A maker of components and small electric toys wants to sell a palm-sized quadcopter with a camera. It has its own lines and tool room, so tooling can be paid for if it keeps hand work on each aircraft short. The users are beginners. They fly indoors and in calm air outside, watch the picture on a phone, and hit walls often. It is a cheap product, and cost weighs heavily.

The aircraft pairs with the maker's 2.4 GHz handset and takes the battery pack already sold for its other toys. Users change the pack and worn propellers without tools, and must be able to tell which propeller goes where. They choose the camera's tilt before take-off, and it has to stay put in flight. A flat wall must not reach a turning propeller.

| Item | Target or limit |
|---|---|
| Volume | 200,000 a year |
| Size ready to fly | 160 × 160 mm, 70 mm high at most |
| Mass ready to fly | 45 g at most |
| Hover time | 0.08 h (about 5 min) |
| Full lift | at least 1.5 times the weight |
| Battery pack (given) | 3.7 V, 220 mAh, 6.6 A; 29.5 × 18 × 7 mm, swells by a tenth in thickness; leads with a two-pin BT2.0 plug |
| Camera | 720p; level to 20° down |
| Range | control 80 m, picture 30 m |
| Clearance under the body | 20 mm, for carpet and short grass |
| Fall | 1 m onto a wooden floor, then flies again |
| Blocked rotor | no overheating, to EN 62115 |
| Surroundings | dry, 0 to 40 °C |

## Design

## What the battery and the box allow

The pack is fixed, so hover current decides the flight time. If 80 % of 220 mAh is usable, 0.08 h allows 0.176 / 0.08 = 2.2 A for everything. The lift target at the mass limit is 45 × 1.5 / 4 = 17 g a rotor. A 1 m fall at 45 g brings 0.44 J.

Propeller size is squeezed from both sides:

| Propellers | Result | Verdict |
|---|---|---|
| 46 mm | Ideal power rises by 59/46. Motors take about 2.4 A instead of 1.85; with 0.35 A for electronics that gives 3.9 min | too short |
| 59 mm on a 66 mm square | 2.2 A, 4.8 min; 145 mm over the guards | chosen |
| 70 mm, same gaps | 167 mm over the guards | too wide |

The blades sweep 58.8 mm, which leaves 7.2 mm between neighbouring discs.

## Four rotors without gears

Brushless motors would last longer, but each needs six transistors where a brushed one needs one. On a cheap toy I take brushed coreless motors, 7 × 20 mm, with the propeller pressed straight on the 1 mm shaft. There are no gears.

The motor gives 0.73 mN m per ampere, less 0.1 A of friction.

| State, each rotor | Speed | Torque needed | Current |
|---|---|---|---|
| Hover at 39 g | 14,400 rpm | 0.5 mN m | 0.8 A |
| Full throttle, about 17 g lift | 19,000 rpm | 0.9 mN m | 1.35 A |
| Driver's limit | 20,400 rpm | 1.0 mN m | 1.5 A |

In hover the drivers are on for about 58 % of the time, so the four motors take 4 × 0.8 × 0.58 = 1.85 A from the pack. At the limit the motor gives 0.73 × 1.4 = 1.02 mN m. All four there, with the electronics, draw 4 × 1.5 + 0.35 = 6.35 A of the pack's 6.6 A. A stalled motor would take about 3.2 A, so the controller reads a shunt for each motor, holds the current at 1.5 A and stops all four after 0.3 s of blockage.

The motor's own bushes carry the shaft. Lift on an arm is only 0.17 N, so moulding and knocks set the walls.

Each can stands in a cup of the lower shell, gripped by ribs 6.92 mm across. Foam under it pushes it up against three ribs in the upper shell. Hard stops 0.2 mm below the can take the push when a propeller goes on. Slots in cup and tower bare the can to the air.

## Stacking the middle

The body is 42.8 mm wide at its waist. A 29 mm flight board beside the 18 mm pack would need 47 mm, so they are stacked: pack in the belly, video board 3.2 mm above it, flight board on top. The price is a belly 20.6 mm deep.

The bay is 19 mm wide and 8.2 mm high, and a swollen pack is 7.7 mm thick. Slots beside and under the pack let air up to the video board.

The handset has its own radio, and control must reach 80 m where the picture needs only 30 m. So a separate 2.4 GHz receiver flies the aircraft, and a hold-off line pauses the video transmitter while a handset packet is due. The two wire aerials lie at right angles, on opposite sides of the flight board.

## A door that stays on

A loose cover gets lost, so the door turns on two upright pegs. A U-spring moulded into it has a barb that catches the front of the bay's left wing by 0.45 mm. Foam at the pack's nose holds the pack against the door and pushes it out by about 1 mm when the latch is pressed.

## Camera tilt by friction

A servo adds mass and cost for something set before take-off. The head hangs on two 2 mm axles, each with a rubber ring whose 1 mm cord is squeezed to 0.8 mm between the shells. The 1 g head, even with its weight 7 mm off the pivot, needs 0.07 mN m; I estimate 4 mN m of friction. Stops allow 1.5° up and 25° down.

## Walls, floors and falls

Full rings round the propellers, as far out as these guards, would overlap at 66 mm pitch. Each guard is therefore an arc of about 115° facing outward. A flat wall stops at 72.3 mm from the centre, and the blade tips reach 62.4 mm.

Two skids stand 54 mm apart and hold the belly 22.9 mm off the floor. Guards and skids snap in with barbed pegs.

## Pieces and how they are made

At 200,000 a year every plastic piece is injection moulded. The body is 111 mm from pod tip to pod tip. Polypropylene fills it at 0.7 mm; ABS needs 0.9 mm, which makes a shell 0.9/0.7 × 1.05/0.90 = 1.5 times as heavy. Polypropylene also bends in latches and crashes. It is coloured in the mass, so nothing is painted.

| Piece | Count | Material | Process and what it asks |
|---|---|---|---|
| Upper and lower shell | 1 each | PP | moulded; parted on a flat seam, 1.5° draft outside, 0.7° on ribs |
| Battery door | 1 | PP | moulded; pulled along its hinge |
| Camera housing | 2 | PP | moulded; one shape for both halves |
| Lens bezel | 1 | PP | moulded; gated on its hidden flange |
| Propellers A and B | 2 each | PP | moulded; blade edges 0.6 mm so that they fill |
| Guard | 4 | PP | moulded; core blades form the barbs |
| Skid | 2 | PP | moulded; pulled sideways, with an open channel |
| Flight and video board | 1 each | FR4, 0.6 mm | etched, placed, reflowed |
| Motor cushions, bay pad, barometer foam | 4, 1, 1 | foam | die-cut |

Bought: motors, camera module, slide switch, battery socket, barometer, four 3 mm lamps, two O-rings and eight 1.2 × 4 mm thread-forming screws.

## Wires

Two 0.8 mm leads run from each motor up a sloping duct and through the hollow arm to a corner of the flight board. Four leads join the boards, and the camera's ribbon plugs into the video board. Motor leads are soldered, which saves eight contacts but means a motor change needs an iron.

## Assembly and service

1. Solder boards, motors and aerials into one harness in a jig.
2. Put cushions, pad, battery and door in the lower shell. Screw the video board down over the door's upper peg.
3. Lay in the camera head, plug in its ribbon, then place the flight board and motors. Drive the board's two screws.
4. Press the upper shell on until four latches click, and drive four screws from below.
5. Plug in the battery; fit skids, guards and propellers.

A pit under propeller A matches a pip under the two pods that take it.

## Check against the brief

| Target | Verdict |
|---|---|
| 160 × 160 × 70 mm | met: 145 × 145 × 63 mm |
| 45 g | met on paper: rated 34 g, but my piece-by-piece estimate is 39 g; to be weighed |
| 0.08 h hover | to be tested; 0.8 × 220 mAh / 2.2 A gives 0.08 h, with nothing spare |
| Lift 1.5 times weight | to be tested; 4 × 17 = 68 g, 1.5 times even at 45 g |
| Battery pack fits, swollen too | met: 0.5 mm left in height; the plug's housing is drawn from estimates and must be measured |
| Tool-free battery change | no tool needed: a finger tab frees the door, and the plug pulls out; the latch's strain over many changes must be worked out |
| Propeller change by hand | marked by a 0.8 mm pit; whether beginners spot it, and the pull-off force, are to be tested |
| 720p camera, 20° down | met: 720p module, 25° |
| Tilt stays put | to be tested |
| Wall clear of propellers | 9.9 mm clear on a flat wall when level, and clear up to a lean of about 55°; how far the rim bends in a hard hit is to be tested |
| 20 mm clearance | met: 22.9 mm |
| Handset; picture on a phone | not shown; pairing needs the handset's protocol from the buyer |
| Range; 1 m fall; blocked rotor; 0 to 40 °C | to be tested |
| 200,000 a year | processes suit it; hand work, with 18 soldered lead ends and eight screws, must be timed |
| Low cost | not costed |

One weak spot I don't accept: the guards' rims lie below the blades and leave the inner sides open, so a finger or a table corner can still reach a propeller. Before release each guard must become a closed ring at blade height, with no gain in the aircraft's mass, and a test at full throttle must show that a blade touched from above or below doesn't cut. The model still has the open arcs, with their rims below the blades.

Weak spots still open, except the door's sag, which I accept:
- The pack has only 4 % of current in hand at the limit, and less as it sags. If it measures too much, 1.4 A a motor still covers full lift's 1.35 A.
- The video board takes 0.25 A × 3.7 V = 0.9 W close over the pack, so it slows its frames from 60 °C. How warm the pack gets in 40 °C air must be worked out before release.
- The open door sags by its hinge's play; a lead-in under the latch lifts it as it shuts.
- On the aircraft itself, only the slide switch or pulling the battery plug stops it by hand. The switch lies between two propellers, so the buyer must say whether the handset can stop the motors.

design.py (build123d, millimetres) builds the pieces and their assembly, and ends with product, the parts list, where each made piece names the folder of its shop programs. Its other words: bodies: what moves as one, the first standing still; joins: how the copies of a body hold; joints: a tree, each at 0 in the pose drawn; after: joints that move first; holds_by: the pair that keeps a setting, or hand, or load; stops: copies that meet at the end of a range; cables: drawn only; order: each copy with the way it comes from, and how far; show: about six seconds of the product at work; comes_out: pulls right out; limbs: a latch, tab or flap that bends as part of its piece; yearly: how many are made in a year; spec: the ratings, loads, sizes and flows of such a product; drives: what moves each axis; tools: tool points with their payload; balances: it walks, flies, swims or balances. Part 1 of 2:

FILE: design.py
"""Palm-sized camera quadcopter: two moulded shells, four direct-drive rotors, guards, skids and a tilting camera."""

import functools
import math

from build123d import *


# The airframe's pieces have their origin in the middle of the seam; the nose points to -y.
SEAM_Z = 43.5  # seam above the floor
MOTOR_PITCH = 66  # side of the square of rotor axes
MOTOR_R = MOTOR_PITCH / math.sqrt(2)  # along an arm
ARMS = {"rear left": 45, "rear right": 135, "front right": 225, "front left": 315}
CLOCKWISE, ANTICLOCKWISE = ("rear right", "front left"), ("rear left", "front right")
WALL = 0.7  # self-coloured PP: ABS fills from 0.9, which adds 4 g to a 34 g aircraft
DRAFT = 0.7
SKIN_DRAFT = 1.5
SNAP_ROOM = 0.25  # past the barbs of the guards, the skids and the door

# Body. Crown and keel are turned profiles (radius, height from the seam); the four hollow flanks are lofted through rows.
CROWN = [(0, 12), (10, 11.5), (20, 10), (28, 8), (35, 5.9), (40, 5.2), (44.5, 5.1)]
KEEL = [(0, 20.6), (10, 20.4), (16, 19.2), (21, 15.6), (26, 10.6), (31, 7.2), (36, 5.6), (40, 5.1), (44.5, 5)]
ROW_STEP = 5  # between rows, from the middle of a flank outward
WAIST = [21.4, 21.9, 23.3, 25.6, 28.5, 32, 35.9, 40.1]  # half width at the seam
# Where a flank meets the crown or keel: half width, height from the seam, slope.
UPPER_CREASE = [(9.7, 11.5, 21), (10.5, 11.3, 21), (13, 10.6, 23), (17, 9.4, 25), (21.8, 7.5, 28), (26.9, 5.6, 25), (31.9, 5.1, 21), (36.9, 5.1, 21)]
LOWER_CREASE = [(11, 20.3, 16), (11.8, 20.1, 20), (14, 18.5, 35), (17.8, 13.3, 48), (22.4, 7.7, 34), (27.4, 5.5, 18), (32.4, 5, 14), (37.4, 5, 14)]
FLANK_FULLNESS = 0.55
NECK_BLEND = 3.5

# Pods: x runs outward along the arm, from the rotor axis.
POD_R, POD_OFFSET, POD_BOTTOM = 7.65, 1.4, -4.3
TOWER_R, TOWER_TOP, TOWER_ROOF = 6, 13, 12.15
SHOULDER_Z, SHOULDER_ANGLE = 6.2, 51.5  # the guard's seat
STEP_Z, STEP_ANGLE = 8, 112
CUP_R, CUP_BOTTOM, CUP_FLOOR = 5.75, -12, 0.75
SLOT_W, SLOT_R, SLOT_SILL, SLOT_COUNT, SLOT_ROUND = 2.7, 3.1, 8.4, 3, 0.6
DIMPLE_D, DIMPLE_PIP_D, DIMPLE_X = 1.6, 0.7, -4.4
DUCT_W = 4.4
DUCT = [(-6.6, CUP_BOTTOM), (-10.9, POD_BOTTOM + 0.3)]  # sloping back of the wire duct
GUARD_PEG_D, GUARD_PEGS = 1.8, [(5.45, 4.5), (5.45, -4.5)]
GUARD_HOLE_L, GUARD_BARB, GUARD_BARB_W, GUARD_FLAT = 4.2, 0.35, 1.2, 0.7  # each peg hooks under its boss, toward the tower

# Latches: a loop on the lower shell over a nib on the upper one.
LOOP_GAP, LOOP_OUT, LOOP_FOOT, LOOP_BAR, LOOP_TOP = 0.15, 1.15, -2.5, 1.6, 3
NIB_OUT, NIB_TOP = 0.55, LOOP_BAR - 0.15
LOOP_ANGLE, WINDOW_ANGLE, NIB_ANGLE, LOOP_ROUND = 57, 34, 28, 1

# Tail: two ledges that shield the battery plug, and a wing on each side of the bay's mouth.
TAIL_R = 28  # hollow of the tail in plan
LEDGE_AT, LEDGE_ANGLE, LEDGE_OUT, LEDGE_TOP = 20.5, 21, 1.2, -2
WING_SPAN, WING_T = 32.6, 1.05

# Nose and camera
NOSE_W, NOSE_Y, NOSE_BACK, BROW_Z, CHEEK_Z = 20.8, -27.5, -17, 3, -9
NOTCH_W, NOTCH_Z, BROW_WALL = 13.2, -13.2, 0.9
PIVOT = (0, -23.6, -6.3)
AXLE_D, AXLE_L, AXLE_PLAY = 2, 2.9, 0.2
RING_CORD, RING_X, RING_SQUEEZE = 1, 8.6, 0.2  # an O-ring 2 x 1 on each axle keeps the tilt by friction
RING_GAP = AXLE_D / 2 + RING_CORD * (1 - RING_SQUEEZE)  # from the pivot to the cheek's floor, and to the finger above
FINGER = (1.4, 2.2)
TILT, STOP_Z = 25, -10  # the head meets its stop at this height
HEAD_W, HEAD_H, HEAD_FRONT, HEAD_BACK = 12.8, 12.4, -4.2, 4
BARREL_D, BARREL_FRONT = 12.2, -7.4
BEZEL_D, BEZEL_FLANGE_D, APERTURE_D, BEZEL_NOTCHES = 8.3, 10, 3, 10
SENSOR_W, SENSOR_T, LENS_D, LENS_L = 8, 2.8, 6.5, 3.5  # 8 x 8 camera module
LENS_FRONT = BARREL_FRONT + 2 * WALL + 0.05  # the module bears on the bezel's back
HEAD_PEG_D, HEAD_PEG_L, HEAD_PEG_X = 1, 2.2, 5.2
PEG_GRIP, PEG_RIBS = 0.1, 8  # these pegs are this much larger than their holes, over their crush ribs

# Screws: thread-forming 1.2 x 4
SCREW_D, SCREW_L, SCREW_HEAD_D, SCREW_HEAD_H = 1.2, 4, 2.3, 1
PILOT_D, PILOT_DEPTH, CLEAR_D, BOSS_D = 0.9, 4.2, 1.5, 2.4
WELL_R, WELL_D, WELL_TOP, SPIGOT = 22.4, 4.2, 3.5, 1  # the wells rise over the seam, so that the upper bosses are short and cored to the skin
WELL_SEAT, BOSS_CORE_TOP = WELL_TOP - SPIGOT - WALL, 8.6

# Battery bay: 8.2 high under four lips, for a cell that swells by a tenth, and 30.9 long
CELL_L, CELL_W, CELL_T = 29.5, 18, 7  # a pouch of 28, and its protection board under tape
BAY_W, BAY_FLOOR, BAY_ROOF, BAY_FRONT, HOOD_END = 19.3, -18.6, -10.4, -13, 18.5
MOUTH_W, MOUTH_TOP = 25.4, -9.6
LIP_X, LIP_Y, LIP_T = 6.9, (-3.3, 10.3), 1.3
RAIL_X, RAIL_L, RAIL_Y = 5.7, 5, (-10.7, 1, 11.5)  # the gaps between the rails let the air pass
THUMB_W, THUMB_Y = 9.2, 11
VENT, VENT_Y = (9.6, 1.6), (2.8, 5.4, 8)
SIDE_VENT_X, SIDE_VENT_L = (6.6, 9.95), 7.5
BAY_PAD, BAY_PAD_Z, PAD_SQUEEZE = (4.4, 6.1, 4), -15, 1  # at the cell's nose: it holds the cell against the door, and throws both out
PAD_HEAD, PAD_POCKET_W, PAD_LIP = (6.6, 2.9), 6.2, (3.4, 1.5)  # its head is shut in a pocket behind the front wall, under a lip

# Battery door, on an upright hinge; its latch is a U-spring whose barb hooks in front of the left wing
HINGE, HINGE_D, HINGE_PEG_D, HINGE_PEG_L, HINGE_LUG_D = (-10.75, 18.5, BAY_FLOOR), 1.9, 1.3, 1.3, 3.2
DOOR_T, DOOR_FOOT, DOOR_H, DOOR_STEP_X = 1.1, 0.1, 8.8, 5
DOOR_SWELL, DOOR_STOP_Y, DOOR_OPEN = (0.5, 13), 21.4, 112  # thicker at its hinge by this, over this length; it opens against a rib of the right wing
LATCH_X, LATCH_FRONT, LATCH_R, LATCH_T, TAB_T, LATCH_H, LATCH_TIP = 9.25, 12.6, 1.45, 1.12, 0.95, 5.5, 20.6
LATCH_PLAY, BARB, BARB_L, CATCH_BEND = 0.15, 0.45, 2, 12  # the barb lies outside the bow, so a pull tightens it; the end of the door stops the tab
RAMP_L, RAMP_ANGLE = 1.4, 40  # the lead-in under the bow lifts the door, which sags by its hinge's play, onto the bay's floor
KEEPER_Y = HOOD_END - WING_T
CELL_Y = HINGE[1] - DOOR_T / 2 - CELL_L / 2

# Boards and what stands on them
BOARD_T = 0.6
FLIGHT_W, FLIGHT_CORNER, FLIGHT_Z = 29, 3, -1.6
FLIGHT_SCREWS = [(12.4, LIP_Y[0]), (-12.4, LIP_Y[0])]
VIDEO_W, VIDEO_FRONT, VIDEO_BACK, VIDEO_EAR, VIDEO_Z = 21.2, -5.5, 18.8, 4, -8.4
VIDEO_SCREWS = [(11.2, 2.5), (-11.2, 2.5)]
WIRE_HOLE_D = 0.6
MOTOR_PADS = (16.5, 1.3)  # along and across each arm
LINK_PADS = [(4.4 + 1.5 * k, 13.2) for k in range(4)]  # plus, minus, data and the hold-off line between the boards
RADIO_PAD, VIDEO_AERIAL_PAD = (0, -13.2), (-8.7, 12.8)
AERIAL_D, FORK_W, FORK_DEPTH = 0.6, 2.4, 1.4
RADIO_FORK, VIDEO_FORKS = (19.4, -9, 2), [(-17, 3, -9), (-17, -7, -9)]  # the aerials lie crosswise, on opposite sides of the flight board
RIBBON_Y, RIBBON_W = -4.6, 6
BAROMETER_AT, BAROMETER = (8, 1.4), (2, 2.5, 0.95)
SOCKET_Y, SOCKET_PITCH, SOCKET_HOLE_D, SOCKET = 15, 2, 1.15, (5.9, 7.6, 4.8)  # BT2.0: two 1 mm pins, side entry; its housing's sizes are estimates
SOCKET_BACK, PLUG_END = 1.35, 24.3
LAMP_AT, LAMP_Z, LAMP_D, LAMP_PITCH, LAMP_HOLE_D = (13, 7.2), -13.8, 3, 2.54, 0.8
FOAM, FOAM_ARCH = (7, 4, 4), (3, 0.7)  # length, height and thickness; the arch is lower than the sensor, so that the foam lies on its port

# Slide switch SPDT 8.6 x 4.4, right angle
SWITCH_AT = (-16.95, -1.8)
SWITCH_L, SWITCH_W, SWITCH_H, SWITCH_TRAVEL = 8.6, 4.4, 4.5, 2
LEVER = (2, 1.5, 4)
SWITCH_PINS, SWITCH_LEGS, SWITCH_PIN_HOLE, SWITCH_LEG_HOLE = (-2, 0, 2), (-4.1, 4.1), 0.9, 1.5

# Coreless motor 7 x 20, with its end cap on a foam cushion
MOTOR_D, MOTOR_L, MOTOR_CAP_L, MOTOR_NOSE_D, SHAFT_D, SHAFT_OUT = 7, 20, 0.6, 2.5, 1, 7.5
MOTOR_TOP = 10.9
MOTOR_GRIP, MOTOR_PLAY = 0.08, 0.2  # across the cup's ribs, and between the end stops
CUSHION_D, CUSHION_T, CUSHION_FLAT = 5.3, 3, -1.2  # the motor squeezes it to 2.15

# Propeller: blade rows are radius, half chord, twist and thickness; the edges are as thick as PP needs to fill
HUB_D, HUB_H, HUB_Z, HUB_GRIP, HUB_PIT = 4.8, 5.4, 14, 0.04, (0.9, 0.2)
BLADE_Z, BLADE_EDGE, CAMBER = 2.5, 0.6, 0.03
CUFF_R, CUFF_SWELL = 3.1, 0.6  # each blade is this much thicker where it leaves the hub
MARK_D, MARK_DEPTH = 0.8, 0.25  # a pit under propeller A, and a pip under the two pods that take it
BLADE = [(0.8, 2.4, 40, 1), (3, 3.1, 35, 0.95), (6, 3.65, 29, 0.85), (10, 4.35, 23, 0.8), (14, 4.9, 17.5, 0.78), (18, 5.15, 13.5, 0.78), (21.5, 5, 11, 0.78),
         (24.5, 4.4, 9.5, 0.78), (26.8, 3.5, 8.5, 0.75), (28.3, 2.4, 8, 0.75), (29.1, 1.35, 8, 0.7), (29.4, 0.6, 8, 0.65)]
PROP_ANGLES = {"rear left": -36.5, "rear right": 43.5, "front right": -41.5, "front left": 48}

# Guard
RIM_R, RIM_X, RIM_W, RIB_W, RIB_T, RIB_ROUND = 35.7, 4.2, 1.35, 1.15, 1.15, 0.45
SPOKE_X, SPOKE_ANGLE = 2, 53.5
GUARD_RISE = [(3, 7.2), (20, 8.2), (38, 10.8)]  # the ribs' height over the radius from the rim's centre
COLLAR_ANGLE, COLLAR_H = 48, 1.9
COLLAR_GROOVE = (5.9, 1.4, 0.25)  # radius, width and depth

# Skid: leg rows are height, distance along the arm, and length and width of the oval section.
SOCKET_BOSS_R, SOCKET_BOSS, SKID_TOP = 32.4, (8.4, 5), -10.2
SKID_PEG_R, SKID_PEG_D, SKID_HOLE_L, SKID_GRIP_L = 33.8, 2.5, 4.2, 2.8
SKID_BARB, SKID_SLIT = 0.3, 0.8  # the pegs are split, and snap over their bosses
SKID_D, SKID_BEND, SKID_FOOT = 3.5, 3.2, (5, 1.6, 0.5)
LEG = [(SKID_TOP, 31.9, 9.2, 4.5), (-12.6, 33, 8.1, 4.3), (-15.4, 34.5, 6.6, 4), (-18, 35.7, 5.1, 3.8), (-21, 36.7, 4.1, 3.6), (-25, 37.5, 3.7, SKID_D),
       (-29.5, 37.95, SKID_D, SKID_D), (-34, 38.15, SKID_D, SKID_D), (-38, 38.2, SKID_D, SKID_D)]
CHANNEL_WALL = 0.8
CHANNEL_PAD_D, CHANNEL_PAD_OUT, CHANNEL_PAD_ROWS, CHANNEL_PADS_Y = 2.1, 0.3, (3, 6), (0, 13)  # round ejector pads, at these rows of a leg and along the runner

ON_BASE = (Align.CENTER, Align.CENTER, Align.MIN)
ALONG_Y = Rot(-90, 0, 0)  # lays a turned profile along y


def tan(degrees):
    return math.tan(math.radians(degrees))


def polar(radius, degrees):
    return radius * math.cos(math.radians(degrees)), radius * math.sin(math.radians(degrees))


def on_arms(radius):
    """One place on each arm, with x pointing outward."""
    return PolarLocations(radius, len(ARMS), ARMS["rear left"])


def block(length, width, z0, z1, draft=DRAFT):
    """A block of that length and width at z0, which narrows toward z1."""
    less = 2 * abs(z1 - z0) * tan(draft)
    with BuildPart() as part:
        with BuildSketch(Plane.XY.offset(z0)):
            Rectangle(length, width)
        with BuildSketch(Plane.XY.offset(z1)):
            Rectangle(length - less, width - less)
        loft(ruled=True)
    return part.part


def between(x0, x1, y0, y1, z0, z1, draft=DRAFT):
    """The same block, given by its sides at z0."""
    return Pos((x0 + x1) / 2, (y0 + y1) / 2) * block(abs(x1 - x0), abs(y1 - y0), z0, z1, draft)


def post(diameter, z0, z1, draft=DRAFT):
    """A round post of that diameter at z0, which narrows toward z1."""
    return turned([(0, z0), (diameter / 2, z0), (diameter / 2 - abs(z1 - z0) * tan(draft), z1), (0, z1)])


def wedge(angle, z0, z1, reach=30):
    """A sector about +x, of that angle at z0, whose sides lean in toward z1."""
    with BuildPart() as part:
        for z in (z0, z1):
            with BuildSketch(Plane.XY.offset(z)):
                with Locations((abs(z - z0) * tan(SKIN_DRAFT) / math.sin(math.radians(angle / 2)), 0)):
                    Polygon((0, 0), polar(reach, -angle / 2), polar(reach, angle / 2), align=None)
        loft(ruled=True)
    return part.part


def turned(corners, angle=360, rounds=()):
    """A profile (radius, z) turned about z, evenly to both sides of +x; rounds are (corner, radius)."""
    with BuildPart() as part:
        with BuildSketch(Plane.XZ.rotated((0, 0, -angle / 2 if angle < 360 else 0))) as profile:
            with BuildLine():
                Polyline(corners, close=True)
            make_face()
            for corner, radius in rounds:
                fillet(profile.vertices().sort_by_distance((*corners[corner], 0))[0], radius)
        revolve(axis=Axis.Z, revolution_arc=angle)
    return part.part


def ribbed_peg(hole_d, z0, z1):
    """A peg for a hole of that diameter, whose corners are crush ribs; the end at z1 is tapered."""
    r, way = (hole_d + PEG_GRIP) / 2, math.copysign(1, z1 - z0)
    with BuildPart() as peg:
        for z, radius in ((z0, r), (z1 - 0.4 * way, r), (z1, r - 0.25)):
            with BuildSketch(Plane.XY.offset(z)):
                RegularPolygon(radius, PEG_RIBS)
        loft(ruled=True)
    return peg.part


def pilot_hole(mouth, way, depth=PILOT_DEPTH):
    """Cored pilot hole for a thread-forming screw, with its lead-in."""
    r, taper = PILOT_D / 2, tan(DRAFT)
    return turned([(0, mouth), (r + 0.15, mouth), (r + 2 * taper, mouth + way * 0.3), (r - (depth - 2) * taper, mouth + way * depth), (0, mouth + way * depth)])


# ---------------------------------------------------------------- the sculpted body


def flank_line(y, half, crease, high, slope):
    """Points of one flank's section, from just under the seam to beyond the crease."""
    run, full = half - crease, FLANK_FULLNESS
    curve = Edge.make_bezier((half, y, 0), (half - full * high * tan(SKIN_DRAFT), y, full * high), (crease + full * run, y, high - full * run * tan(slope)), (crease, y, high))
    points, gap = [curve.position_at(k / 7) for k in range(8)], curve.length / 7
    return [points[0] - curve.tangent_at(0) * gap, *points, *(points[-1] + curve.tangent_at(1) * gap * k for k in (1, 2))]


def flanks(creases, wall):
    """The solid between two opposite flanks, lofted along y and set in by wall."""
    lines = [flank_line(k * ROW_STEP, WAIST[abs(k)], *creases[abs(k)]) for k in range(1 - len(WAIST), len(WAIST))]
    sections = []
    for i, line in enumerate(lines):
        left = []
        for j, point in enumerate(line):
            up = line[min(j + 1, len(line) - 1)] - line[max(j - 1, 0)]
            along = lines[min(i + 1, len(lines) - 1)][j] - lines[max(i - 1, 0)][j]
            normal = up.cross(along).normalized()
            inward = Vector(normal.X, 0, normal.Z)
            left.append(point + inward * (wall / inward.dot(inward)))
        right = [Vector(-p.X, p.Y, p.Z) for p in left]
        roof = [left[-1], Vector(left[-1].X, left[-1].Y, 30), Vector(right[-1].X, right[-1].Y, 30), right[-1]]
        sides = [Edge.make_spline(side, parameters=list(range(len(side)))) for side in (left, right)]
        sections.append(Face(Wire([*sides, *(Edge.make_line(a, b) for a, b in zip(roof, roof[1:])), Edge.make_line(left[0], right[0])])))
    with BuildPart() as part:
        loft(sections)
    return part.part


def half_body(profile, creases, wall=0):
    """The four-armed body on one side of the seam, or with wall the room in it."""
    level = [(1, 0), (1, 0)]
    curve = Edge.make_spline([Vector(*p) for p in profile], tangents=level)
    points = [curve.position_at(k / 16) + curve.tangent_at(k / 16).rotate(Axis.Z, -90) * wall for k in range(17)]
    hull = flanks(creases, wall)
    with BuildPart() as body:
        with BuildSketch(Plane.XZ):
            with BuildLine():
                Spline(points, tangents=level)
                Polyline(points[-1], (points[-1].X, -wall / 2), (0, -wall / 2), points[0])
            make_face()
        revolve(axis=Axis.Z)
        add(hull, mode=Mode.INTERSECT)
        add(hull, rotation=(0, 0, 90), mode=Mode.INTERSECT)
    return body.part


def with_pods(profile, creases, wall=0):
    """The body with a pod blended into the end of each arm, or with wall the room in it."""
    foot = POD_R - wall
    with BuildPart() as part:
        add(half_body(profile, creases, wall))
        with on_arms(MOTOR_R + POD_OFFSET):
            add(turned([(0, -wall / 2), (foot, -wall / 2), (foot - TOWER_TOP * tan(SKIN_DRAFT), TOWER_TOP), (0, TOWER_TOP)], rounds=[(2, 0.4)]))
        fillet([e for e in part.edges(Select.NEW) if e.center().Z > 0.5], NECK_BLEND + wall)
    return part.part


# ---------------------------------------------------------------- features that both shells share


def round_pods(shape):
    """Copies of a shape on the middle of each pod."""
    return [Rot(0, 0, a) * Pos(MOTOR_R + POD_OFFSET, 0) * shape for a in ARMS.values()]


def on_pod_wall(corners, angle, rounds=()):
    """A profile (out from a pod's wall, z) run round its tip."""
    return turned([(POD_R + out, z) for out, z in corners], angle, rounds)


def loop_window(inside):
    with BuildPart() as window:
        add(wedge(WINDOW_ANGLE, LOOP_FOOT - 1, LOOP_BAR, POD_R + 3))
        add(post(2 * (POD_R + inside), LOOP_BAR + 1, LOOP_FOOT - 2), mode=Mode.SUBTRACT)
    return window.part


def latch_loop():
    with BuildPart() as loop:
        corners = [(-0.4, LOOP_FOOT), (LOOP_OUT - 0.1, LOOP_FOOT), (LOOP_OUT, 0), (LOOP_OUT - 0.05, LOOP_TOP), (LOOP_GAP, LOOP_TOP), (LOOP_GAP, 0), (-0.4, 0)]
        add([wedge(LOOP_ANGLE, 0, LOOP_TOP + 1), wedge(LOOP_ANGLE, 0, LOOP_FOOT - 1)])
        add(on_pod_wall(corners, 90, [(1, 0.5), (3, 0.45), (4, 0.3)]), mode=Mode.INTERSECT)
        add(loop_window(-1), mode=Mode.SUBTRACT)
        for side in (1, -1):  # rounds the bar's ends
            with BuildSketch(Plane.YZ.rotated((0, 0, side * LOOP_ANGLE / 2))):
                with Locations((-side * (LOOP_ROUND + 0.02), LOOP_TOP - LOOP_ROUND + 0.04)):
                    Polygon((0, 0), (side * 2 * LOOP_ROUND, 0), (side * 2 * LOOP_ROUND, 2 * LOOP_ROUND), (0, 2 * LOOP_ROUND), align=None)
                    Circle(LOOP_ROUND, mode=Mode.SUBTRACT)
            extrude(amount=2 * POD_R, dir=polar(1, side * LOOP_ANGLE / 2), mode=Mode.SUBTRACT)
    return loop.part


def latch_nib():
    return on_pod_wall([(-0.45, 0.2), (-0.1, 0.2), (NIB_OUT, NIB_TOP - 0.3), (NIB_OUT, NIB_TOP), (-0.45, NIB_TOP)], NIB_ANGLE)


def round_motors(shape):
    """Copies of a shape at the three slots of each pod."""
    return [Rot(0, 0, a) * Pos(MOTOR_R, 0) * Rot(0, 0, 360 * k / SLOT_COUNT) * shape for a in ARMS.values() for k in range(SLOT_COUNT)]


# ---------------------------------------------------------------- upper shell


def tower_slots():
    with BuildPart() as slot:
        add(between(SLOT_R - 0.1, POD_R + 1, -SLOT_W / 2 - 0.1, SLOT_W / 2 + 0.1, TOWER_TOP + 1, SLOT_SILL, 1.5))
        fillet(slot.edges().filter_by(Axis.X).group_by(Axis.Z)[0], SLOT_ROUND)
    return round_motors(slot.part)


def switch_notch():
    half, top = (LEVER[0] + SWITCH_TRAVEL + 1) / 2, FLIGHT_Z + BOARD_T + (SWITCH_W + LEVER[1] + 1) / 2
    return between(-WAIST[0] - 2, -WAIST[0] + 2, SWITCH_AT[1] - half, SWITCH_AT[1] + half, -0.5, top)


def brow(wall=0):
    """The hood over the camera, or the room in it."""
    with BuildPart() as part:
        add(between(wall - NOSE_W / 2, NOSE_W / 2 - wall, NOSE_Y + wall, NOSE_BACK - wall, -wall / 2, BROW_Z - wall, SKIN_DRAFT))
        fillet(part.faces().sort_by(Axis.Z)[-1].edges().sort_by(Axis.Y)[0], 2.4 - wall)
        fillet([e for e in part.edges() if abs(e.center().X) > NOSE_W / 2 - 1 - wall and e.center().Z > 0.2 and e.center().Y < NOSE_BACK - 2], 1.1 - wall)
    return part.part


def pod_ceiling():
    """What closes an upper pod round its tower: the step, and the guard's seat with its end walls."""
    with BuildPart() as ceiling:
        with Locations((POD_OFFSET, 0)):
            add(post(2 * POD_R + 2, STEP_Z - WALL - 0.05, TOWER_TOP + 1))
        with Locations((-WALL - 0.4, 0)):
            add(wedge(2 * SHOULDER_ANGLE, STEP_Z, SHOULDER_Z - WALL, 2 * POD_R + 3))
    return ceiling.part


def tower_room():
    """The hollow of one tower, with the ribs that centre and stop the motor."""
    tower_r, half, seat = TOWER_R - WALL, SLOT_W / 2 + WALL + 0.1, MOTOR_D / 2 + 0.06
    with BuildPart() as room:
        add(post(2 * tower_r + 0.2, 1, TOWER_ROOF, SKIN_DRAFT))
        with PolarLocations(0, SLOT_COUNT):
            add(between(MOTOR_D / 2 - 0.8, tower_r + 0.3, -half, half, TOWER_ROOF + 0.3, SLOT_SILL + 0.3), mode=Mode.SUBTRACT)
        add(turned([(0, SLOT_SILL), (seat + 0.6, SLOT_SILL), (seat + 0.03, SLOT_SILL + 1), (seat, TOWER_ROOF), (0, TOWER_ROOF)]))
        with PolarLocations(0, SLOT_COUNT, 180 / SLOT_COUNT):
            add(between(MOTOR_D / 2 - 1.3, tower_r + 0.2, -0.38, 0.38, TOWER_ROOF + 0.3, MOTOR_TOP), mode=Mode.SUBTRACT)
    return room.part


def tower_steps():
    """What is taken off a pod to leave its tower, and under that the guard's seat."""
    step_r, top_r = (TOWER_R - (z - SHOULDER_Z) * tan(SKIN_DRAFT) for z in (STEP_Z, TOWER_TOP))
    far = POD_R + 4
    with BuildPart() as part:
        add(wedge(2 * SHOULDER_ANGLE, STEP_Z, SHOULDER_Z))
        add(turned([(TOWER_R, SHOULDER_Z), (far, SHOULDER_Z), (far, STEP_Z), (step_r, STEP_Z)], 180), mode=Mode.INTERSECT)
        add(turned([(step_r, STEP_Z), (far, STEP_Z), (far, TOWER_TOP + 1), (top_r - 1.35, TOWER_TOP + 1), (top_r, TOWER_TOP - 0.35)], 2 * STEP_ANGLE))
    return part.part


def tower_holes():
    """The holes for the guards' pegs and the motors' noses, and each tower's ring-shaped dimple."""
    r, bottom = GUARD_PEG_D / 2, SHOULDER_Z - GUARD_HOLE_L
    with BuildPart() as holes:
        with on_arms(MOTOR_R):
            with Locations(*GUARD_PEGS):
                add(turned([(0, bottom), (r, bottom), (r + 0.045, SHOULDER_Z - 0.3), (r + 0.15, SHOULDER_Z), (0, SHOULDER_Z)]))
            with Locations((0, 0, TOWER_ROOF)):
                Cylinder(MOTOR_NOSE_D / 2 + 0.25, TOWER_TOP - TOWER_ROOF, align=ON_BASE)
            with Locations((DIMPLE_X, 0, TOWER_TOP - 0.15)):
                Cylinder(DIMPLE_D / 2, 1, align=ON_BASE)
                Cylinder(DIMPLE_PIP_D / 2, 0.3, align=ON_BASE, mode=Mode.SUBTRACT)
    return holes.part.solids()


def upper_posts():
    """Screw bosses whose ends pilot in the lower shell's wells, and the fingers that press on the camera's friction rings."""
    r, end, top = BOSS_D / 2, WELL_TOP - SPIGOT, CROWN[0][1]
    with BuildPart() as posts:
        with on_arms(WELL_R):
            add(turned([(0, end), (r - 0.2, end), (r - 0.03, end + 0.3), (r + (top - WELL_TOP - 2) * tan(DRAFT), top), (0, top)]))
        for side in (1, -1):
            with Locations((side * RING_X, PIVOT[1])):
                add(block(*FINGER, BROW_Z, PIVOT[2] + RING_GAP))
                with Locations((side * FINGER[0] / 2, 0)):  # joins it to the brow's side
                    add(block(*FINGER, BROW_Z, 0))
    return posts.part


@functools.cache
def make_upper_shell():
    posts = upper_posts()
    with BuildPart() as room:
        add(with_pods(CROWN, UPPER_CREASE, WALL))
        with on_arms(MOTOR_R):
            add(pod_ceiling(), mode=Mode.SUBTRACT)
            add(tower_room())
            with Locations(*GUARD_PEGS):  # bosses for the guard's pegs
                add(post(GUARD_PEG_D + 2 * WALL + 0.1, SHOULDER_Z, SHOULDER_Z - GUARD_HOLE_L), mode=Mode.SUBTRACT)
        add(brow(BROW_WALL))
        add(posts, mode=Mode.SUBTRACT)
    with BuildPart() as fingers:  # what stands out under the seam
        add(posts)
        split(bisect_by=Plane.XY, keep=Keep.BOTTOM)
    with BuildPart() as shell:
        add(with_pods(CROWN, UPPER_CREASE))
        with on_arms(MOTOR_R):
            add(tower_steps(), mode=Mode.SUBTRACT)
        add([brow(), *round_pods(latch_nib())])
        add(room.part, mode=Mode.SUBTRACT)
        add([*tower_slots(), *tower_holes(), switch_notch()], mode=Mode.SUBTRACT)
        with on_arms(WELL_R):
            add(pilot_hole(WELL_TOP - SPIGOT, 1, BOSS_CORE_TOP - WELL_TOP + SPIGOT), mode=Mode.SUBTRACT)
        add(fingers.part)
    return shell.part


# ---------------------------------------------------------------- lower shell


def cup_slots():
    return round_motors(between(SLOT_R, CUP_R + 1.6, -SLOT_W / 2 - 0.15, SLOT_W / 2 + 0.15, CUP_BOTTOM - 1, POD_BOTTOM))


def under_pod(wall=0):
    """What is taken off under a pod to leave its flat floor."""
    z = POD_BOTTOM + wall
    return turned([(0, z), (POD_R + 0.6 + wall / 3, z), (POD_R + 5.6 + wall / 3, z - 3), (POD_R + 5.6, z - 3.2 - wall), (POD_R + 2, -TOWER_TOP - 1), (0, -TOWER_TOP - 1)])


def pod_edge():
    """Breaks the lower edge of a pod as far round as its neck."""
    return on_pod_wall([(-0.9, POD_BOTTOM - 0.2), (0.3, POD_BOTTOM + 1), (0.3, POD_BOTTOM - 0.2)], 230)


def duct(wall=0):
    """The sloping channel that leads a motor's wires up into the arm, or the room in it."""
    (x0, z0), (x1, z1) = DUCT
    floor, top = z0 + (CUP_FLOOR if wall else 0), z1 + 2 * wall
    back = lambda z: x0 + (x1 - x0) * (z - z0) / (z1 - z0) + 1.14 * wall
    with BuildPart() as part:
        for z in (floor, top):
            with BuildSketch(Plane.XY.offset(z)):
                with Locations((-MOTOR_D / 2, 0)):
                    Rectangle(-MOTOR_D / 2 - back(z), DUCT_W - 2 * wall + 2 * (z - z0) * tan(SKIN_DRAFT), align=(Align.MAX, Align.CENTER))
        loft(ruled=True)
        if not wall:
            fillet([e for e in part.edges() if floor + 1 < e.center().Z < top - 1 and e.center().X < x0], 0.8)
    return part.part


def socket_boss(wall=0):
    """The oval boss under an arm that takes a skid, or the room in it."""
    length, width = (size - 2 * wall for size in SOCKET_BOSS)
    with BuildPart() as part:
        for z in (SKID_TOP + wall, -4 + 2 * wall):
            more = 2 * (z - SKID_TOP) * tan(SKIN_DRAFT)
            with BuildSketch(Plane.XY.offset(z)):
                SlotOverall(length + more, width + more)
        loft(ruled=True)
    return part.part


def cheeks():
    with BuildPart() as part:
        add(between(-NOSE_W / 2, NOSE_W / 2, NOSE_Y, NOSE_BACK, 0, CHEEK_Z, SKIN_DRAFT))
        fillet([e for e in part.edges() if e.center().Z < -1 and e.center().Y < NOSE_BACK - 1], 1.3)
    return part.part


def camera_notch():
    """The gap between the cheeks, and the slots down which the axles go."""
    r = (AXLE_D + AXLE_PLAY) / 2
    with BuildPart() as part:
        add(between(-NOTCH_W / 2 - 0.17, NOTCH_W / 2 + 0.17, NOSE_Y - 2, NOSE_BACK - 1.2, 1, NOTCH_Z))
        with BuildSketch(Plane.YZ):
            with Locations(PIVOT[1:]):
                Circle(r)
                Polygon((-r, 0), (r, 0), (r + 0.15, 1 - PIVOT[2]), (-r - 0.15, 1 - PIVOT[2]), align=None)
        extrude(amount=NOTCH_W / 2 + 1.5, both=True)
    return part.part


def bay_mouth():
    """The opening at the tail through which the cell goes in."""
    return between(-MOUTH_W / 2 - 0.35, MOUTH_W / 2 + 0.35, HOOD_END - 0.35, WAIST[3], -KEEL[0][1] - 1, MOUTH_TOP)


def thumb_notch():
    """Bares the end of the cell from below, so that a thumb slides it out."""
    with BuildPart() as notch:
        add(between(-THUMB_W / 2, THUMB_W / 2, THUMB_Y, HOOD_END + 0.5, -KEEL[0][1] - 1, BAY_FLOOR + 0.3))
        fillet([e for e in notch.edges() if abs(e.center().X) > 1 and e.center().Y < THUMB_Y + 1], THUMB_W / 3)
    return notch.part


def side_vents():
    """Air rises through these past the cell to the video board; the steel that makes them forms the lips' undersides."""
    slots = []
    for y in LIP_Y:
        with BuildPart() as slot:
            add(between(*SIDE_VENT_X, y + 1.5 - SIDE_VENT_L, y + 1.5, -KEEL[0][1] - 1, BAY_ROOF))
            fillet([e for e in slot.edges() if e.length > SIDE_VENT_L + 1], 0.7)
            with BuildSketch(Plane.YZ.offset(SIDE_VENT_X[0] + 0.25)):  # the lip's lead-in
                Polygon((y - 0.4, BAY_ROOF - 0.3), (y + LIP_T / 2 + 0.1, BAY_ROOF - 0.3), (y + LIP_T / 2 + 0.08, BAY_ROOF + 0.6), align=None)
            extrude(amount=SIDE_VENT_X[1] - SIDE_VENT_X[0] - 0.5, dir=(1, 0, 0))
        slots += [slot.part, slot.part.mirror(Plane.YZ)]
    return slots


def nose_vent():
    """Air comes in here, under the camera; the steel that makes it forms the underside of the pad's lip."""
    half, wall = PAD_LIP[0] / 2 + 0.2, camera_stop_y() + WALL
    return between(-half, half, wall - 0.14, wall + PAD_LIP[1] + 0.2, -KEEL[0][1] - 1, BAY_PAD_Z + BAY_PAD[2])


def latch_pocket(wall=0):
    """The room for the door's latch in front of the left wing, or with wall its housing."""
    side, front, top = MOUTH_W / 2 + BARB + 0.6, LATCH_FRONT - 0.25, MOUTH_TOP - 1
    with BuildPart() as pocket:
        with BuildSketch(Plane.XY.offset(top)):
            Polygon((0, front), (LATCH_X + 2 * LATCH_R - 0.2, front), (side, KEEPER_Y - BARB_L), (side, KEEPER_Y + 0.1), (0, KEEPER_Y + 0.1), align=None)
            if wall:
                offset(amount=wall + 0.1, kind=Kind.INTERSECTION)
        extrude(amount=top - BAY_FLOOR + wall, dir=(0, 0, -1), taper=DRAFT)
    return pocket.part


def hinge_lug():
    return Pos(*HINGE) * post(HINGE_LUG_D, 0, -HINGE_PEG_L)


def aerial_fork(x, y, z, angle):
    """A forked rib that grips an aerial which runs at that angle from +y."""
    floor, top = -KEEL[0][1], z + FORK_DEPTH - AERIAL_D / 2
    more = 2 * (top - floor) * tan(DRAFT)
    with BuildPart() as fork:
        add(block(FORK_W + more, WALL + more, floor, top))
        with BuildSketch(Plane.XZ):
            with Locations((0, top + 0.1)):
                Trapezoid(AERIAL_D + 0.35, FORK_DEPTH + 0.1, 83, align=(Align.CENTER, Align.MIN), rotation=180)
        extrude(amount=2 * WALL, both=True, mode=Mode.SUBTRACT)
    return Pos(x, y) * Rot(0, 0, angle) * fork.part


def plug_notch():
    half = SOCKET[0] / 2 + 0.4
    return between(-half, half, WAIST[0] - 2.5, WAIST[0] + 2, 1, FLIGHT_Z - SOCKET[2] - 0.3)


def well_bores():
    r, bottom = WELL_D / 2 - WALL, -KEEL[0][1]
    bore = turned([(0, bottom), (r + 0.21, bottom), (r, WELL_SEAT), (0, WELL_SEAT)])
    return [Rot(0, 0, a) * Pos(WELL_R, 0) * bore for a in ARMS.values()]


def board_posts():
    """The screws of both boards, and the height of their posts."""
    return (FLIGHT_SCREWS, FLIGHT_Z), (VIDEO_SCREWS, VIDEO_Z)


def post_cores():
    """The boards' tall posts are cored from below, so that the belly doesn't sink under them."""
    return [Pos(x, y) * post(BOSS_D - 0.9, -KEEL[0][1], top - PILOT_DEPTH - WALL) for screws, top in board_posts() for x, y in screws]


def lamp_holes():
    return [Pos(x, y) * post(LAMP_D + 0.6, -KEEL[0][1], LAMP_Z - 2, SKIN_DRAFT) for x, y in lamp_places()]


def vents():
    """Slots under the cell; the air leaves over the door, round the camera and by the pods."""
    with BuildPart() as slots:
        with BuildSketch(Plane.XY.offset(-KEEL[0][1] - 0.2)):
            with Locations(*[(0, side * y) for y in VENT_Y for side in (1, -1)]):
                SlotOverall(*VENT)
        extrude(amount=2 * WALL, taper=SKIN_DRAFT)
    return slots.part.solids()


def on_tail(corners, rounds=()):
    """A profile (out from the tail's rim, z) run along the tail on both sides of the plug."""
    arc = turned([(TAIL_R - out, z) for out, z in corners], LEDGE_ANGLE, rounds)
    return [Pos(0, WAIST[0] + TAIL_R) * Rot(0, 0, -90 + side * LEDGE_AT) * arc for side in (1, -1)]


def skid_holes():
    r, top = SKID_PEG_D / 2, SKID_TOP + SKID_HOLE_L
    hole = turned([(0, SKID_TOP), (r + 0.3, SKID_TOP), (r + 0.08, SKID_TOP + 0.3), (r, top - SKID_GRIP_L), (r, top), (0, top)])
    return [Rot(0, 0, a) * Pos(SKID_PEG_R, 0) * hole for a in ARMS.values()]


def lamp_places():
    return [(sx * LAMP_AT[0], sy * LAMP_AT[1]) for sx, sy in ((1, 1), (-1, 1), (-1, -1), (1, -1))]


def camera_stop_y():
    """Where the lower rear edge of the camera head arrives at full tilt."""
    turn = math.radians(TILT)
    return PIVOT[1] + (HEAD_BACK - HEAD_H / 2 * tan(DRAFT)) * math.cos(turn) + HEAD_H / 2 * math.sin(turn)


def cup_room():
    """The hollow of one motor cup and its duct, with the ribs that grip the can."""
    floor, half, seat = CUP_BOTTOM + CUP_FLOOR, SLOT_W / 2 + WALL + 0.15, (MOTOR_D - MOTOR_GRIP) / 2
    stop = MOTOR_TOP - MOTOR_L - MOTOR_PLAY
    with BuildPart() as room:
        add(post(2 * (CUP_R - WALL) + 0.05, POD_BOTTOM + 1.5, floor, SKIN_DRAFT))
        add(duct(WALL))
        with PolarLocations(0, SLOT_COUNT):
            add(between(MOTOR_D / 2 - 0.8, CUP_R - 0.4, -half, half, floor - 0.3, POD_BOTTOM + 0.3), mode=Mode.SUBTRACT)
        add(turned([(0, floor), (seat - 0.04, floor), (seat, POD_BOTTOM - 3.6), (seat, POD_BOTTOM - 0.7), (seat + 0.6, POD_BOTTOM + 0.6), (0, POD_BOTTOM + 0.6)]))
        # three stops round the cushion back the motor up while its propeller is pressed on; the leads pass the inner one
        with PolarLocations(0, 2, -60, 240):
            add(between(CUSHION_D / 2 + 0.05, CUP_R - 0.7, -0.38, 0.38, floor - 0.3, stop), mode=Mode.SUBTRACT)
        add(between(CUSHION_FLAT - 0.1 - WALL, CUSHION_FLAT, -0.7, 0.7, floor - 0.3, stop), mode=Mode.SUBTRACT)
    return room.part


def lower_ribs():
    """The walls, ribs and posts that stand in the belly."""
    floor = -KEEL[0][1] - 0.5
    with BuildPart() as ribs:
        with on_arms(SKID_PEG_R):
            add(post(SKID_PEG_D + 2 * WALL + 0.2, SKID_TOP, SKID_TOP + SKID_HOLE_L))
            add(between(0.4, 2.6, -2.3, 2.3, SKID_TOP, SKID_TOP + SKID_HOLE_L))  # joins the boss to the socket's end
        # screw wells, each with a stepped rib that carries a corner of the flight board and takes the plug's push
        corner = (FLIGHT_W - FLIGHT_CORNER) / math.sqrt(2) + 0.2 - WELL_R
        with on_arms(WELL_R):
            add(post(WELL_D + 2 * (WELL_TOP / 2 - floor) * tan(DRAFT), floor, 0.5))
            add(between(corner - 1, -WELL_D / 2 + 0.4, -0.62, 0.62, floor, 0.5))
            add(between(corner - 2, corner, -1, 1, FLIGHT_Z, 1, -8), mode=Mode.SUBTRACT)
        # battery bay: side walls, of which the left one stops the door's latch; rails; and the lips, which carry the video board
        for side, end in ((1, LATCH_FRONT), (-1, KEEPER_Y - 0.1)):
            add(between(side * (BAY_W / 2 - 0.15), side * (BAY_W / 2 + WALL + 0.3), LIP_Y[1], end, floor, VIDEO_Z))
            with Locations(*[(side * RAIL_X, y) for y in RAIL_Y]):
                add(block(WALL + 0.1, RAIL_L, floor, BAY_FLOOR))
            for y, x in zip(LIP_Y, (FLIGHT_SCREWS[0][0], VIDEO_W / 2 + 0.8)):
                add(between(side * LIP_X, side * x, y - LIP_T / 2, y + LIP_T / 2, floor, VIDEO_Z))
        # the front wall, the wall that stops the camera, and between them the pad's pocket
        add(between(-RAIL_X - 0.7, RAIL_X + 0.7, BAY_FRONT - WALL - 0.2, BAY_FRONT, floor, BAY_PAD_Z))
        stop = camera_stop_y() - (STOP_Z - floor) * tan(DRAFT)
        wide, top = PAD_POCKET_W / 2 + WALL + 0.2, BAY_PAD_Z + BAY_PAD[2]
        add(between(-wide, wide, stop, stop + WALL + 0.3, floor, STOP_Z + 1))
        add(between(-PAD_LIP[0] / 2, PAD_LIP[0] / 2, stop + 0.3, camera_stop_y() + WALL + PAD_LIP[1], floor, top + WALL + 0.1))
        for side in (1, -1):
            add(between(side * PAD_POCKET_W / 2, side * wide, stop + 0.3, BAY_FRONT, floor, top))
            add(between(side * BAY_PAD[0] / 2, side * wide, BAY_FRONT - WALL - 0.2, BAY_FRONT, floor, top))
        # posts of both boards, and the aerials' forks
        for screws, top in board_posts():
            with Locations(*screws):
                add(post(BOSS_D + 2 * (top - floor) * tan(DRAFT), floor, top))
        add([aerial_fork(*RADIO_FORK, 90), *(aerial_fork(*place, 0) for place in VIDEO_FORKS)])
    return ribs.part


def lower_room():
    """All that is hollow in the lower shell."""
    with BuildPart() as pockets:
        with on_arms(MOTOR_R):
            add(cup_room())
        with on_arms(SOCKET_BOSS_R):
            add(socket_boss(WALL))
        for side in (1, -1):
            add(between(side * (NOTCH_W / 2 + WALL + 0.15), side * (NOSE_W / 2 - WALL), NOSE_Y + WALL + 0.2, NOSE_BACK, 0.2, PIVOT[2] - RING_GAP, SKIN_DRAFT))
        for half, front in ((BAY_W / 2 + 0.2, 0), (MOUTH_W / 2 + 0.05, KEEPER_Y - 0.2)):  # for the cell and the door
            add(between(-half, half, front, HOOD_END + 0.5, MOUTH_TOP - 1, BAY_FLOOR))
        add(latch_pocket())
    with BuildPart() as room:
        add(with_pods(KEEL, LOWER_CREASE, WALL).mirror(Plane.XY))
        add(round_pods(under_pod(WALL)), mode=Mode.SUBTRACT)
        add(pockets.part)
        add(lower_ribs(), mode=Mode.SUBTRACT)
    return room.part

def lower_fittings():
    """What stands out of the lower body: cups, ducts, skid bosses, latch loops, cheeks, the bay's hood, wings and ledges."""
    cup_r = CUP_R - (POD_BOTTOM - CUP_BOTTOM) * tan(SKIN_DRAFT)
    with BuildPart() as part:
        with on_arms(MOTOR_R):
            add(turned([(0, POD_BOTTOM + 0.3), (CUP_R, POD_BOTTOM + 0.3), (cup_r, CUP_BOTTOM), (0, CUP_BOTTOM)], rounds=[(2, 0.6)]))
            add(duct())
        with on_arms(SOCKET_BOSS_R):
            add(socket_boss())
        add(round_pods(latch_loop()))
        add(cheeks())
        for half, front in ((BAY_W / 2 + WALL + 0.2, 5), (MOUTH_W / 2 + WALL + 0.2, KEEPER_Y - WALL - 0.35), (WING_SPAN / 2, KEEPER_Y)):
            add(between(-half, half, front, HOOD_END, MOUTH_TOP - 1, BAY_FLOOR - WALL))
        add(latch_pocket(WALL))
        add(between(-MOUTH_W / 2 - WALL - 0.55, -MOUTH_W / 2 - 0.1, HOOD_END - 0.6, DOOR_STOP_Y, MOUTH_TOP, BAY_FLOOR - WALL))
        for arm in CLOCKWISE:
            with Locations(polar(MOTOR_R, ARMS[arm])):
                add(post(2 * MARK_D, CUP_BOTTOM + 0.3, CUP_BOTTOM - MARK_DEPTH, 10))
        add(on_tail([(LEDGE_OUT, LEDGE_TOP), (LEDGE_OUT - 0.05, LEDGE_TOP - 1.2), (-2.5, LEDGE_TOP - 4.5), (-2.5, LEDGE_TOP)], [(0, 0.4)]))
    return part.part


def lower_seats():
    """Pilot holes, the seats of the upper shell's bosses, and the door's lower bearing."""
    pilot, seat = BOSS_D / 2 + 0.1, WELL_TOP - SPIGOT
    with BuildPart() as seats:
        with on_arms(WELL_R):
            add(turned([(0, WELL_SEAT), (CLEAR_D / 2, WELL_SEAT), (CLEAR_D / 2, seat), (pilot, seat), (pilot, WELL_TOP - 0.3), (pilot + 0.2, WELL_TOP), (0, WELL_TOP)]))
        for screws, top in board_posts():
            with Locations(*screws):
                add(pilot_hole(top, -1))
        with Locations(HINGE):
            Cylinder(CLEAR_D / 2, HINGE_PEG_L, align=(Align.CENTER, Align.CENTER, Align.MAX))
    return seats.part


@functools.cache
def make_lower_shell():
    with BuildPart() as tall:  # what rises over the seam
        with on_arms(WELL_R):
            add(post(WELL_D + WELL_TOP * tan(DRAFT), 0, WELL_TOP, 1))
        add(aerial_fork(*RADIO_FORK, 90))
        split(bisect_by=Plane.XY, keep=Keep.TOP)
    with BuildPart() as shell:
        add(with_pods(KEEL, LOWER_CREASE).mirror(Plane.XY))
        add(round_pods(under_pod()), mode=Mode.SUBTRACT)
        add(round_pods(pod_edge()), mode=Mode.SUBTRACT)
        add(lower_fittings())
        add(lower_room(), mode=Mode.SUBTRACT)
        add(tall.part)
        add([*cup_slots(), camera_notch(), plug_notch(), bay_mouth(), *well_bores(), *post_cores(), *skid_holes(), *lamp_holes()], mode=Mode.SUBTRACT)
        add(hinge_lug())
        add([thumb_notch(), nose_vent(), *side_vents(), *vents(), lower_seats()], mode=Mode.SUBTRACT)
    return shell.part


# ---------------------------------------------------------------- the other mouldings


def latch_plan(less):
    """The door's latch in the airframe's plan, set in by less: a U beside the cell, whose outer leg has the barb and ends in the finger tab."""
    x, y, back = LATCH_X + LATCH_R, LATCH_FRONT + LATCH_R, HINGE[1] + DOOR_T / 2 - less
    outer, inner = LATCH_R - less, LATCH_R - LATCH_T + less
    leg, catch = MOUTH_W / 2 - LATCH_PLAY - less, KEEPER_Y - SNAP_ROOM - less
    tip, tab, free = leg + LATCH_PLAY + BARB, LATCH_TIP - less, leg - TAB_T + 2 * less
    with BuildSketch() as plan:
        with BuildLine():
            CenterArc((x, y), outer, 180, 180)
            CenterArc((x, y), inner, 180, 180)
            Polyline((x + outer, y), (leg - 0.2, catch - BARB_L), (tip, catch - 0.4), (tip, catch - 0.15), (leg, catch), (leg, tab - 1), (leg + 0.3, tab - 0.7), (leg + 0.3, tab), (free, tab),
                     (free, catch - 0.6), (x + inner, y))
            Polyline((x - inner, y), (x - inner, back - 0.6), (x - inner - 0.6, back), (x - outer, back), (x - outer, y))
        make_face()
    return plan.sketch


def latch_ramp(reach=40):
    """All that lies under the lead-in of the latch's bow, with the door's origin."""
    start = LATCH_FRONT + RAMP_L - HINGE[1]
    with BuildPart() as ramp:
        with BuildSketch(Plane.YZ):
            Polygon((start, DOOR_FOOT), (start - reach, DOOR_FOOT + reach * tan(RAMP_ANGLE)), (start - reach, DOOR_FOOT), align=None)
        extrude(amount=reach, both=True)
    return ramp.part


def make_battery_door():
    """Origin on the hinge, at the bay's floor; the cell's leads pass over the step beside the latch."""
    foot, shoulder, shift = DOOR_FOOT, VIDEO_Z - BAY_FLOOR - 0.15, (-HINGE[0], -HINGE[1])
    r, peg = HINGE_D / 2, HINGE_PEG_D / 2
    with BuildPart() as door:
        for z in (foot, LATCH_H):
            with BuildSketch(Plane.XY.offset(z)):
                with Locations(shift):
                    add(latch_plan((z - foot) * tan(DRAFT)))
        loft(ruled=True)
        add(latch_ramp(), mode=Mode.SUBTRACT)
        add(between(DOOR_SWELL[1] + 1, LATCH_X + 0.2 + shift[0], -DOOR_T / 2, DOOR_T / 2, foot, LATCH_H))
        for z in (foot, DOOR_H):
            less = (z - foot) * tan(DRAFT)
            half, end = DOOR_T / 2 - less, DOOR_STEP_X + shift[0] - less
            with BuildSketch(Plane.XY.offset(z)):
                Polygon((less, -half), (end, -half), (end, half), (DOOR_SWELL[1], half), (2, half + DOOR_SWELL[0]), (less, half), align=None)
        loft(ruled=True)
        low, high = 0.1 - HINGE_PEG_L, shoulder + HINGE_PEG_L
        add(turned([(0, low), (peg - 0.25, low), (peg, low + 0.3), (peg, foot), (r, foot), (r - 0.1, shoulder), (peg, shoulder), (peg, high - 0.3), (peg - 0.25, high), (0, high)]))
    return door.part


def bezel_bore():
    bore, inside, shoulder = BEZEL_D / 2 + 0.1, BARREL_D / 2 - WALL - 0.1, BARREL_FRONT + WALL
    return ALONG_Y * turned([(0, BARREL_FRONT), (bore, BARREL_FRONT), (bore, shoulder), (inside, shoulder), (inside, HEAD_FRONT + 1), (0, HEAD_FRONT + 1)])


def ribbon_slot():
    return between(-RIBBON_W / 2 - 0.3, RIBBON_W / 2 + 0.3, HEAD_BACK - 2 * WALL, HEAD_BACK + WALL, 0.5, -0.6)


def make_camera_housing():
    """The lower half, origin on the pivot; the upper one is the same piece turned over."""
    depth = HEAD_H / 2
    base_front = LENS_FRONT + LENS_L
    with BuildPart() as half:
        add(between(-HEAD_W / 2, HEAD_W / 2, HEAD_FRONT, HEAD_BACK, 0, -depth))
        fillet([e for e in half.edges() if abs(e.center().X) > HEAD_W / 2 - 1 and e.center().Z < -1], 0.5)
        add(ALONG_Y * turned([(0, BARREL_FRONT), (BARREL_D / 2 - 1.6, BARREL_FRONT), (BARREL_D / 2 - 0.1, BARREL_FRONT + 0.1), (BARREL_D / 2, HEAD_FRONT + 0.5), (0, HEAD_FRONT + 0.5)], rounds=[(2, 0.5)]))
        axles = Cylinder(AXLE_D / 2, HEAD_W + 2 * AXLE_L, rotation=(0, 90, 0), mode=Mode.PRIVATE)
        add(axles.chamfer(0.3, None, axles.edges().filter_by(GeomType.CIRCLE)))
        split(bisect_by=Plane.XY, keep=Keep.BOTTOM)
        add(between(WALL - HEAD_W / 2, HEAD_W / 2 - WALL, HEAD_FRONT + WALL, HEAD_BACK - WALL, 0, WALL - depth), mode=Mode.SUBTRACT)
        add([bezel_bore(), ribbon_slot()], mode=Mode.SUBTRACT)
        # cradle of the camera module
        for side in (1, -1):
            add(between(side * (SENSOR_W / 2 - 1), side * (HEAD_W / 2 - 0.4), base_front - 0.1, base_front + SENSOR_T + WALL + 0.25, 0.4 - depth, 0))
        add(between(-SENSOR_W / 2 - 0.1, SENSOR_W / 2 + 0.1, base_front - 1, base_front + SENSOR_T + 0.15, 0, -SENSOR_W / 2 - 0.1), mode=Mode.SUBTRACT)
        y = base_front + SENSOR_T / 2
        with Locations((HEAD_PEG_X, y)):
            add(ribbed_peg(HEAD_PEG_D, 0, HEAD_PEG_L))
        with Locations((-HEAD_PEG_X, y)):
            Hole(HEAD_PEG_D / 2, HEAD_PEG_L + 0.4)
    return half.part


def make_lens_bezel():
    """Origin in the middle of the face, which looks along +z."""
    step, back = -WALL - 0.05, -2 * WALL - 0.05
    with BuildPart() as bezel:
        add(turned([(APERTURE_D / 2 + 0.35, 0), (BEZEL_D / 2, 0), (BEZEL_D / 2, step), (BEZEL_FLANGE_D / 2, step), (BEZEL_FLANGE_D / 2, back),
                    (APERTURE_D / 2, back), (APERTURE_D / 2, -0.6)], rounds=[(1, 0.2)]))
        with PolarLocations(BEZEL_D / 2 + 0.15, BEZEL_NOTCHES):
            Cylinder(0.55, 1, mode=Mode.SUBTRACT)
    return bezel.part


def blade_point(row, u, side=0, beyond=0, swell=0):
    """A point of a blade's section: u from -1 at the trailing to 1 at the leading edge's round, side 1 on its back and -1 on its face."""
    radius, half, twist, thick = row
    lift = 2 * half * CAMBER * (0.5 - u * u) + side * (swell + BLADE_EDGE + (thick - BLADE_EDGE) * (1 - u * u)) / 2
    return Vector(0, u * (half - BLADE_EDGE / 2 + beyond), lift).rotate(Axis.X, twist) + Vector(radius, 0, BLADE_Z)


def blade_section(row, swell=0):
    """A thin cambered section with round edges."""
    sides = [Edge.make_spline([blade_point(row, u, side, 0, swell) for u in (-1, 0, 1)], parameters=[0, 1, 2]) for side in (1, -1)]
    edges = [Edge.make_three_point_arc(blade_point(row, u, 1, 0, swell), blade_point(row, u, 0, (BLADE_EDGE + swell) / 2), blade_point(row, u, -1, 0, swell)) for u in (1, -1)]
    return Face(Wire([sides[0], edges[0], sides[1], edges[1]]))


def propeller():
    """The anticlockwise propeller, standing on its hub."""
    sections = [blade_section(row) for row in BLADE]
    roots = [blade_section(row, CUFF_SWELL) for row in ((0.5, *BLADE[0][1:]), (CUFF_R + 0.2, *BLADE[1][1:]))]
    with BuildPart() as blade:
        loft(roots, ruled=True)
        Cylinder(CUFF_R, 3 * HUB_H, rotation=(0, 0, 180), mode=Mode.INTERSECT)
        loft(sections)
    bore, floor = (SHAFT_D - HUB_GRIP) / 2, MOTOR_TOP + SHAFT_OUT - HUB_Z  # the shaft's whole end bears on the bore's floor
    pit, deep = HUB_PIT
    with BuildPart() as part:
        add(turned([(0, 0), (HUB_D / 2, 0), (HUB_D / 2, HUB_H), (0, HUB_H)], rounds=[(1, 0.3), (2, 0.9)]), rotation=(0, 0, 90))
        with PolarLocations(0, 2):
            add(blade.part)
        add(turned([(0, 0), (bore + 0.2, 0), (bore, 0.2), (bore, floor), (0, floor)]), mode=Mode.SUBTRACT)
        add(post(pit, HUB_H, HUB_H - deep), mode=Mode.SUBTRACT)
    return part.part


@functools.cache
def make_propeller_b():
    return propeller()


@functools.cache
def make_propeller_a():
    with BuildPart() as part:
        add(propeller())
        mirror(about=Plane.XZ, mode=Mode.REPLACE)
        with Locations((0, (HUB_D + SHAFT_D) / 4)):
            add(post(MARK_D, 0, MARK_DEPTH), mode=Mode.SUBTRACT)
    return part.part


def guard_dish(below, above):
    """The shallow dish in which a guard's ribs lie."""
    with BuildPart() as dish:
        with BuildSketch(Plane.XZ):
            with BuildLine():
                low = ThreePointArc([(r, z - below) for r, z in GUARD_RISE])
                high = ThreePointArc([(r, z + above) for r, z in GUARD_RISE])
                Line(low @ 0, high @ 0)
                Line(low @ 1, high @ 1)
            make_face()
        revolve(axis=Axis.Z)
    return Pos(RIM_X, 0) * dish.part.rotate(Axis.Z, 180)


def on_guard_pegs(shape):
    """Copies of a shape on a guard's pegs, with x pointing to the rotor axis."""
    return [Pos(x, y) * Rot(0, 0, math.degrees(math.atan2(-y, -x))) * shape for x, y in GUARD_PEGS]


def guard_peg():
    """Tight in the mouth of its hole; lower down its back is relieved, so that the barb can spring in."""
    r, catch = GUARD_PEG_D / 2, SHOULDER_Z - GUARD_HOLE_L - SNAP_ROOM
    tip = catch - 1.3
    with BuildPart() as peg:
        barb = GUARD_BARB_W / 2
        for z, middle, radius in ((catch, r + GUARD_BARB - barb, barb), (catch - 0.25, r + GUARD_BARB - barb, barb), (tip + 0.1, 0.15, barb / 2)):
            with BuildSketch(Plane.XY.offset(z)):
                with Locations(Pos(middle, 0) * Rot(0, 0, 180)):
                    Circle(radius)
        loft(ruled=True)
        for z, middle, along, across in ((SHOULDER_Z + 0.3, 0, r + 0.06, r + 0.07), (SHOULDER_Z - 1.2, 0, r + 0.05, r + 0.06), (catch + 0.6, 0.2, r - 0.2, r - 0.08),
                                         (catch - 0.35, 0.2, r - 0.22, r - 0.1), (tip, 0.1, 0.5, 0.7)):
            with BuildSketch(Plane.XY.offset(z)):
                with Locations((middle, 0)):
                    Ellipse(across, along, rotation=90)
        loft(ruled=True)
    return peg.part


def barb_windows():
    """The steel that forms each barb's ledge comes down past the collar's inner edge."""
    half = GUARD_PEG_D / 2 + 0.5
    return on_guard_pegs(between(GUARD_FLAT - 0.1, GUARD_PEG_D, -half, half, SHOULDER_Z + COLLAR_H + 1, SHOULDER_Z - GUARD_HOLE_L - SNAP_ROOM))
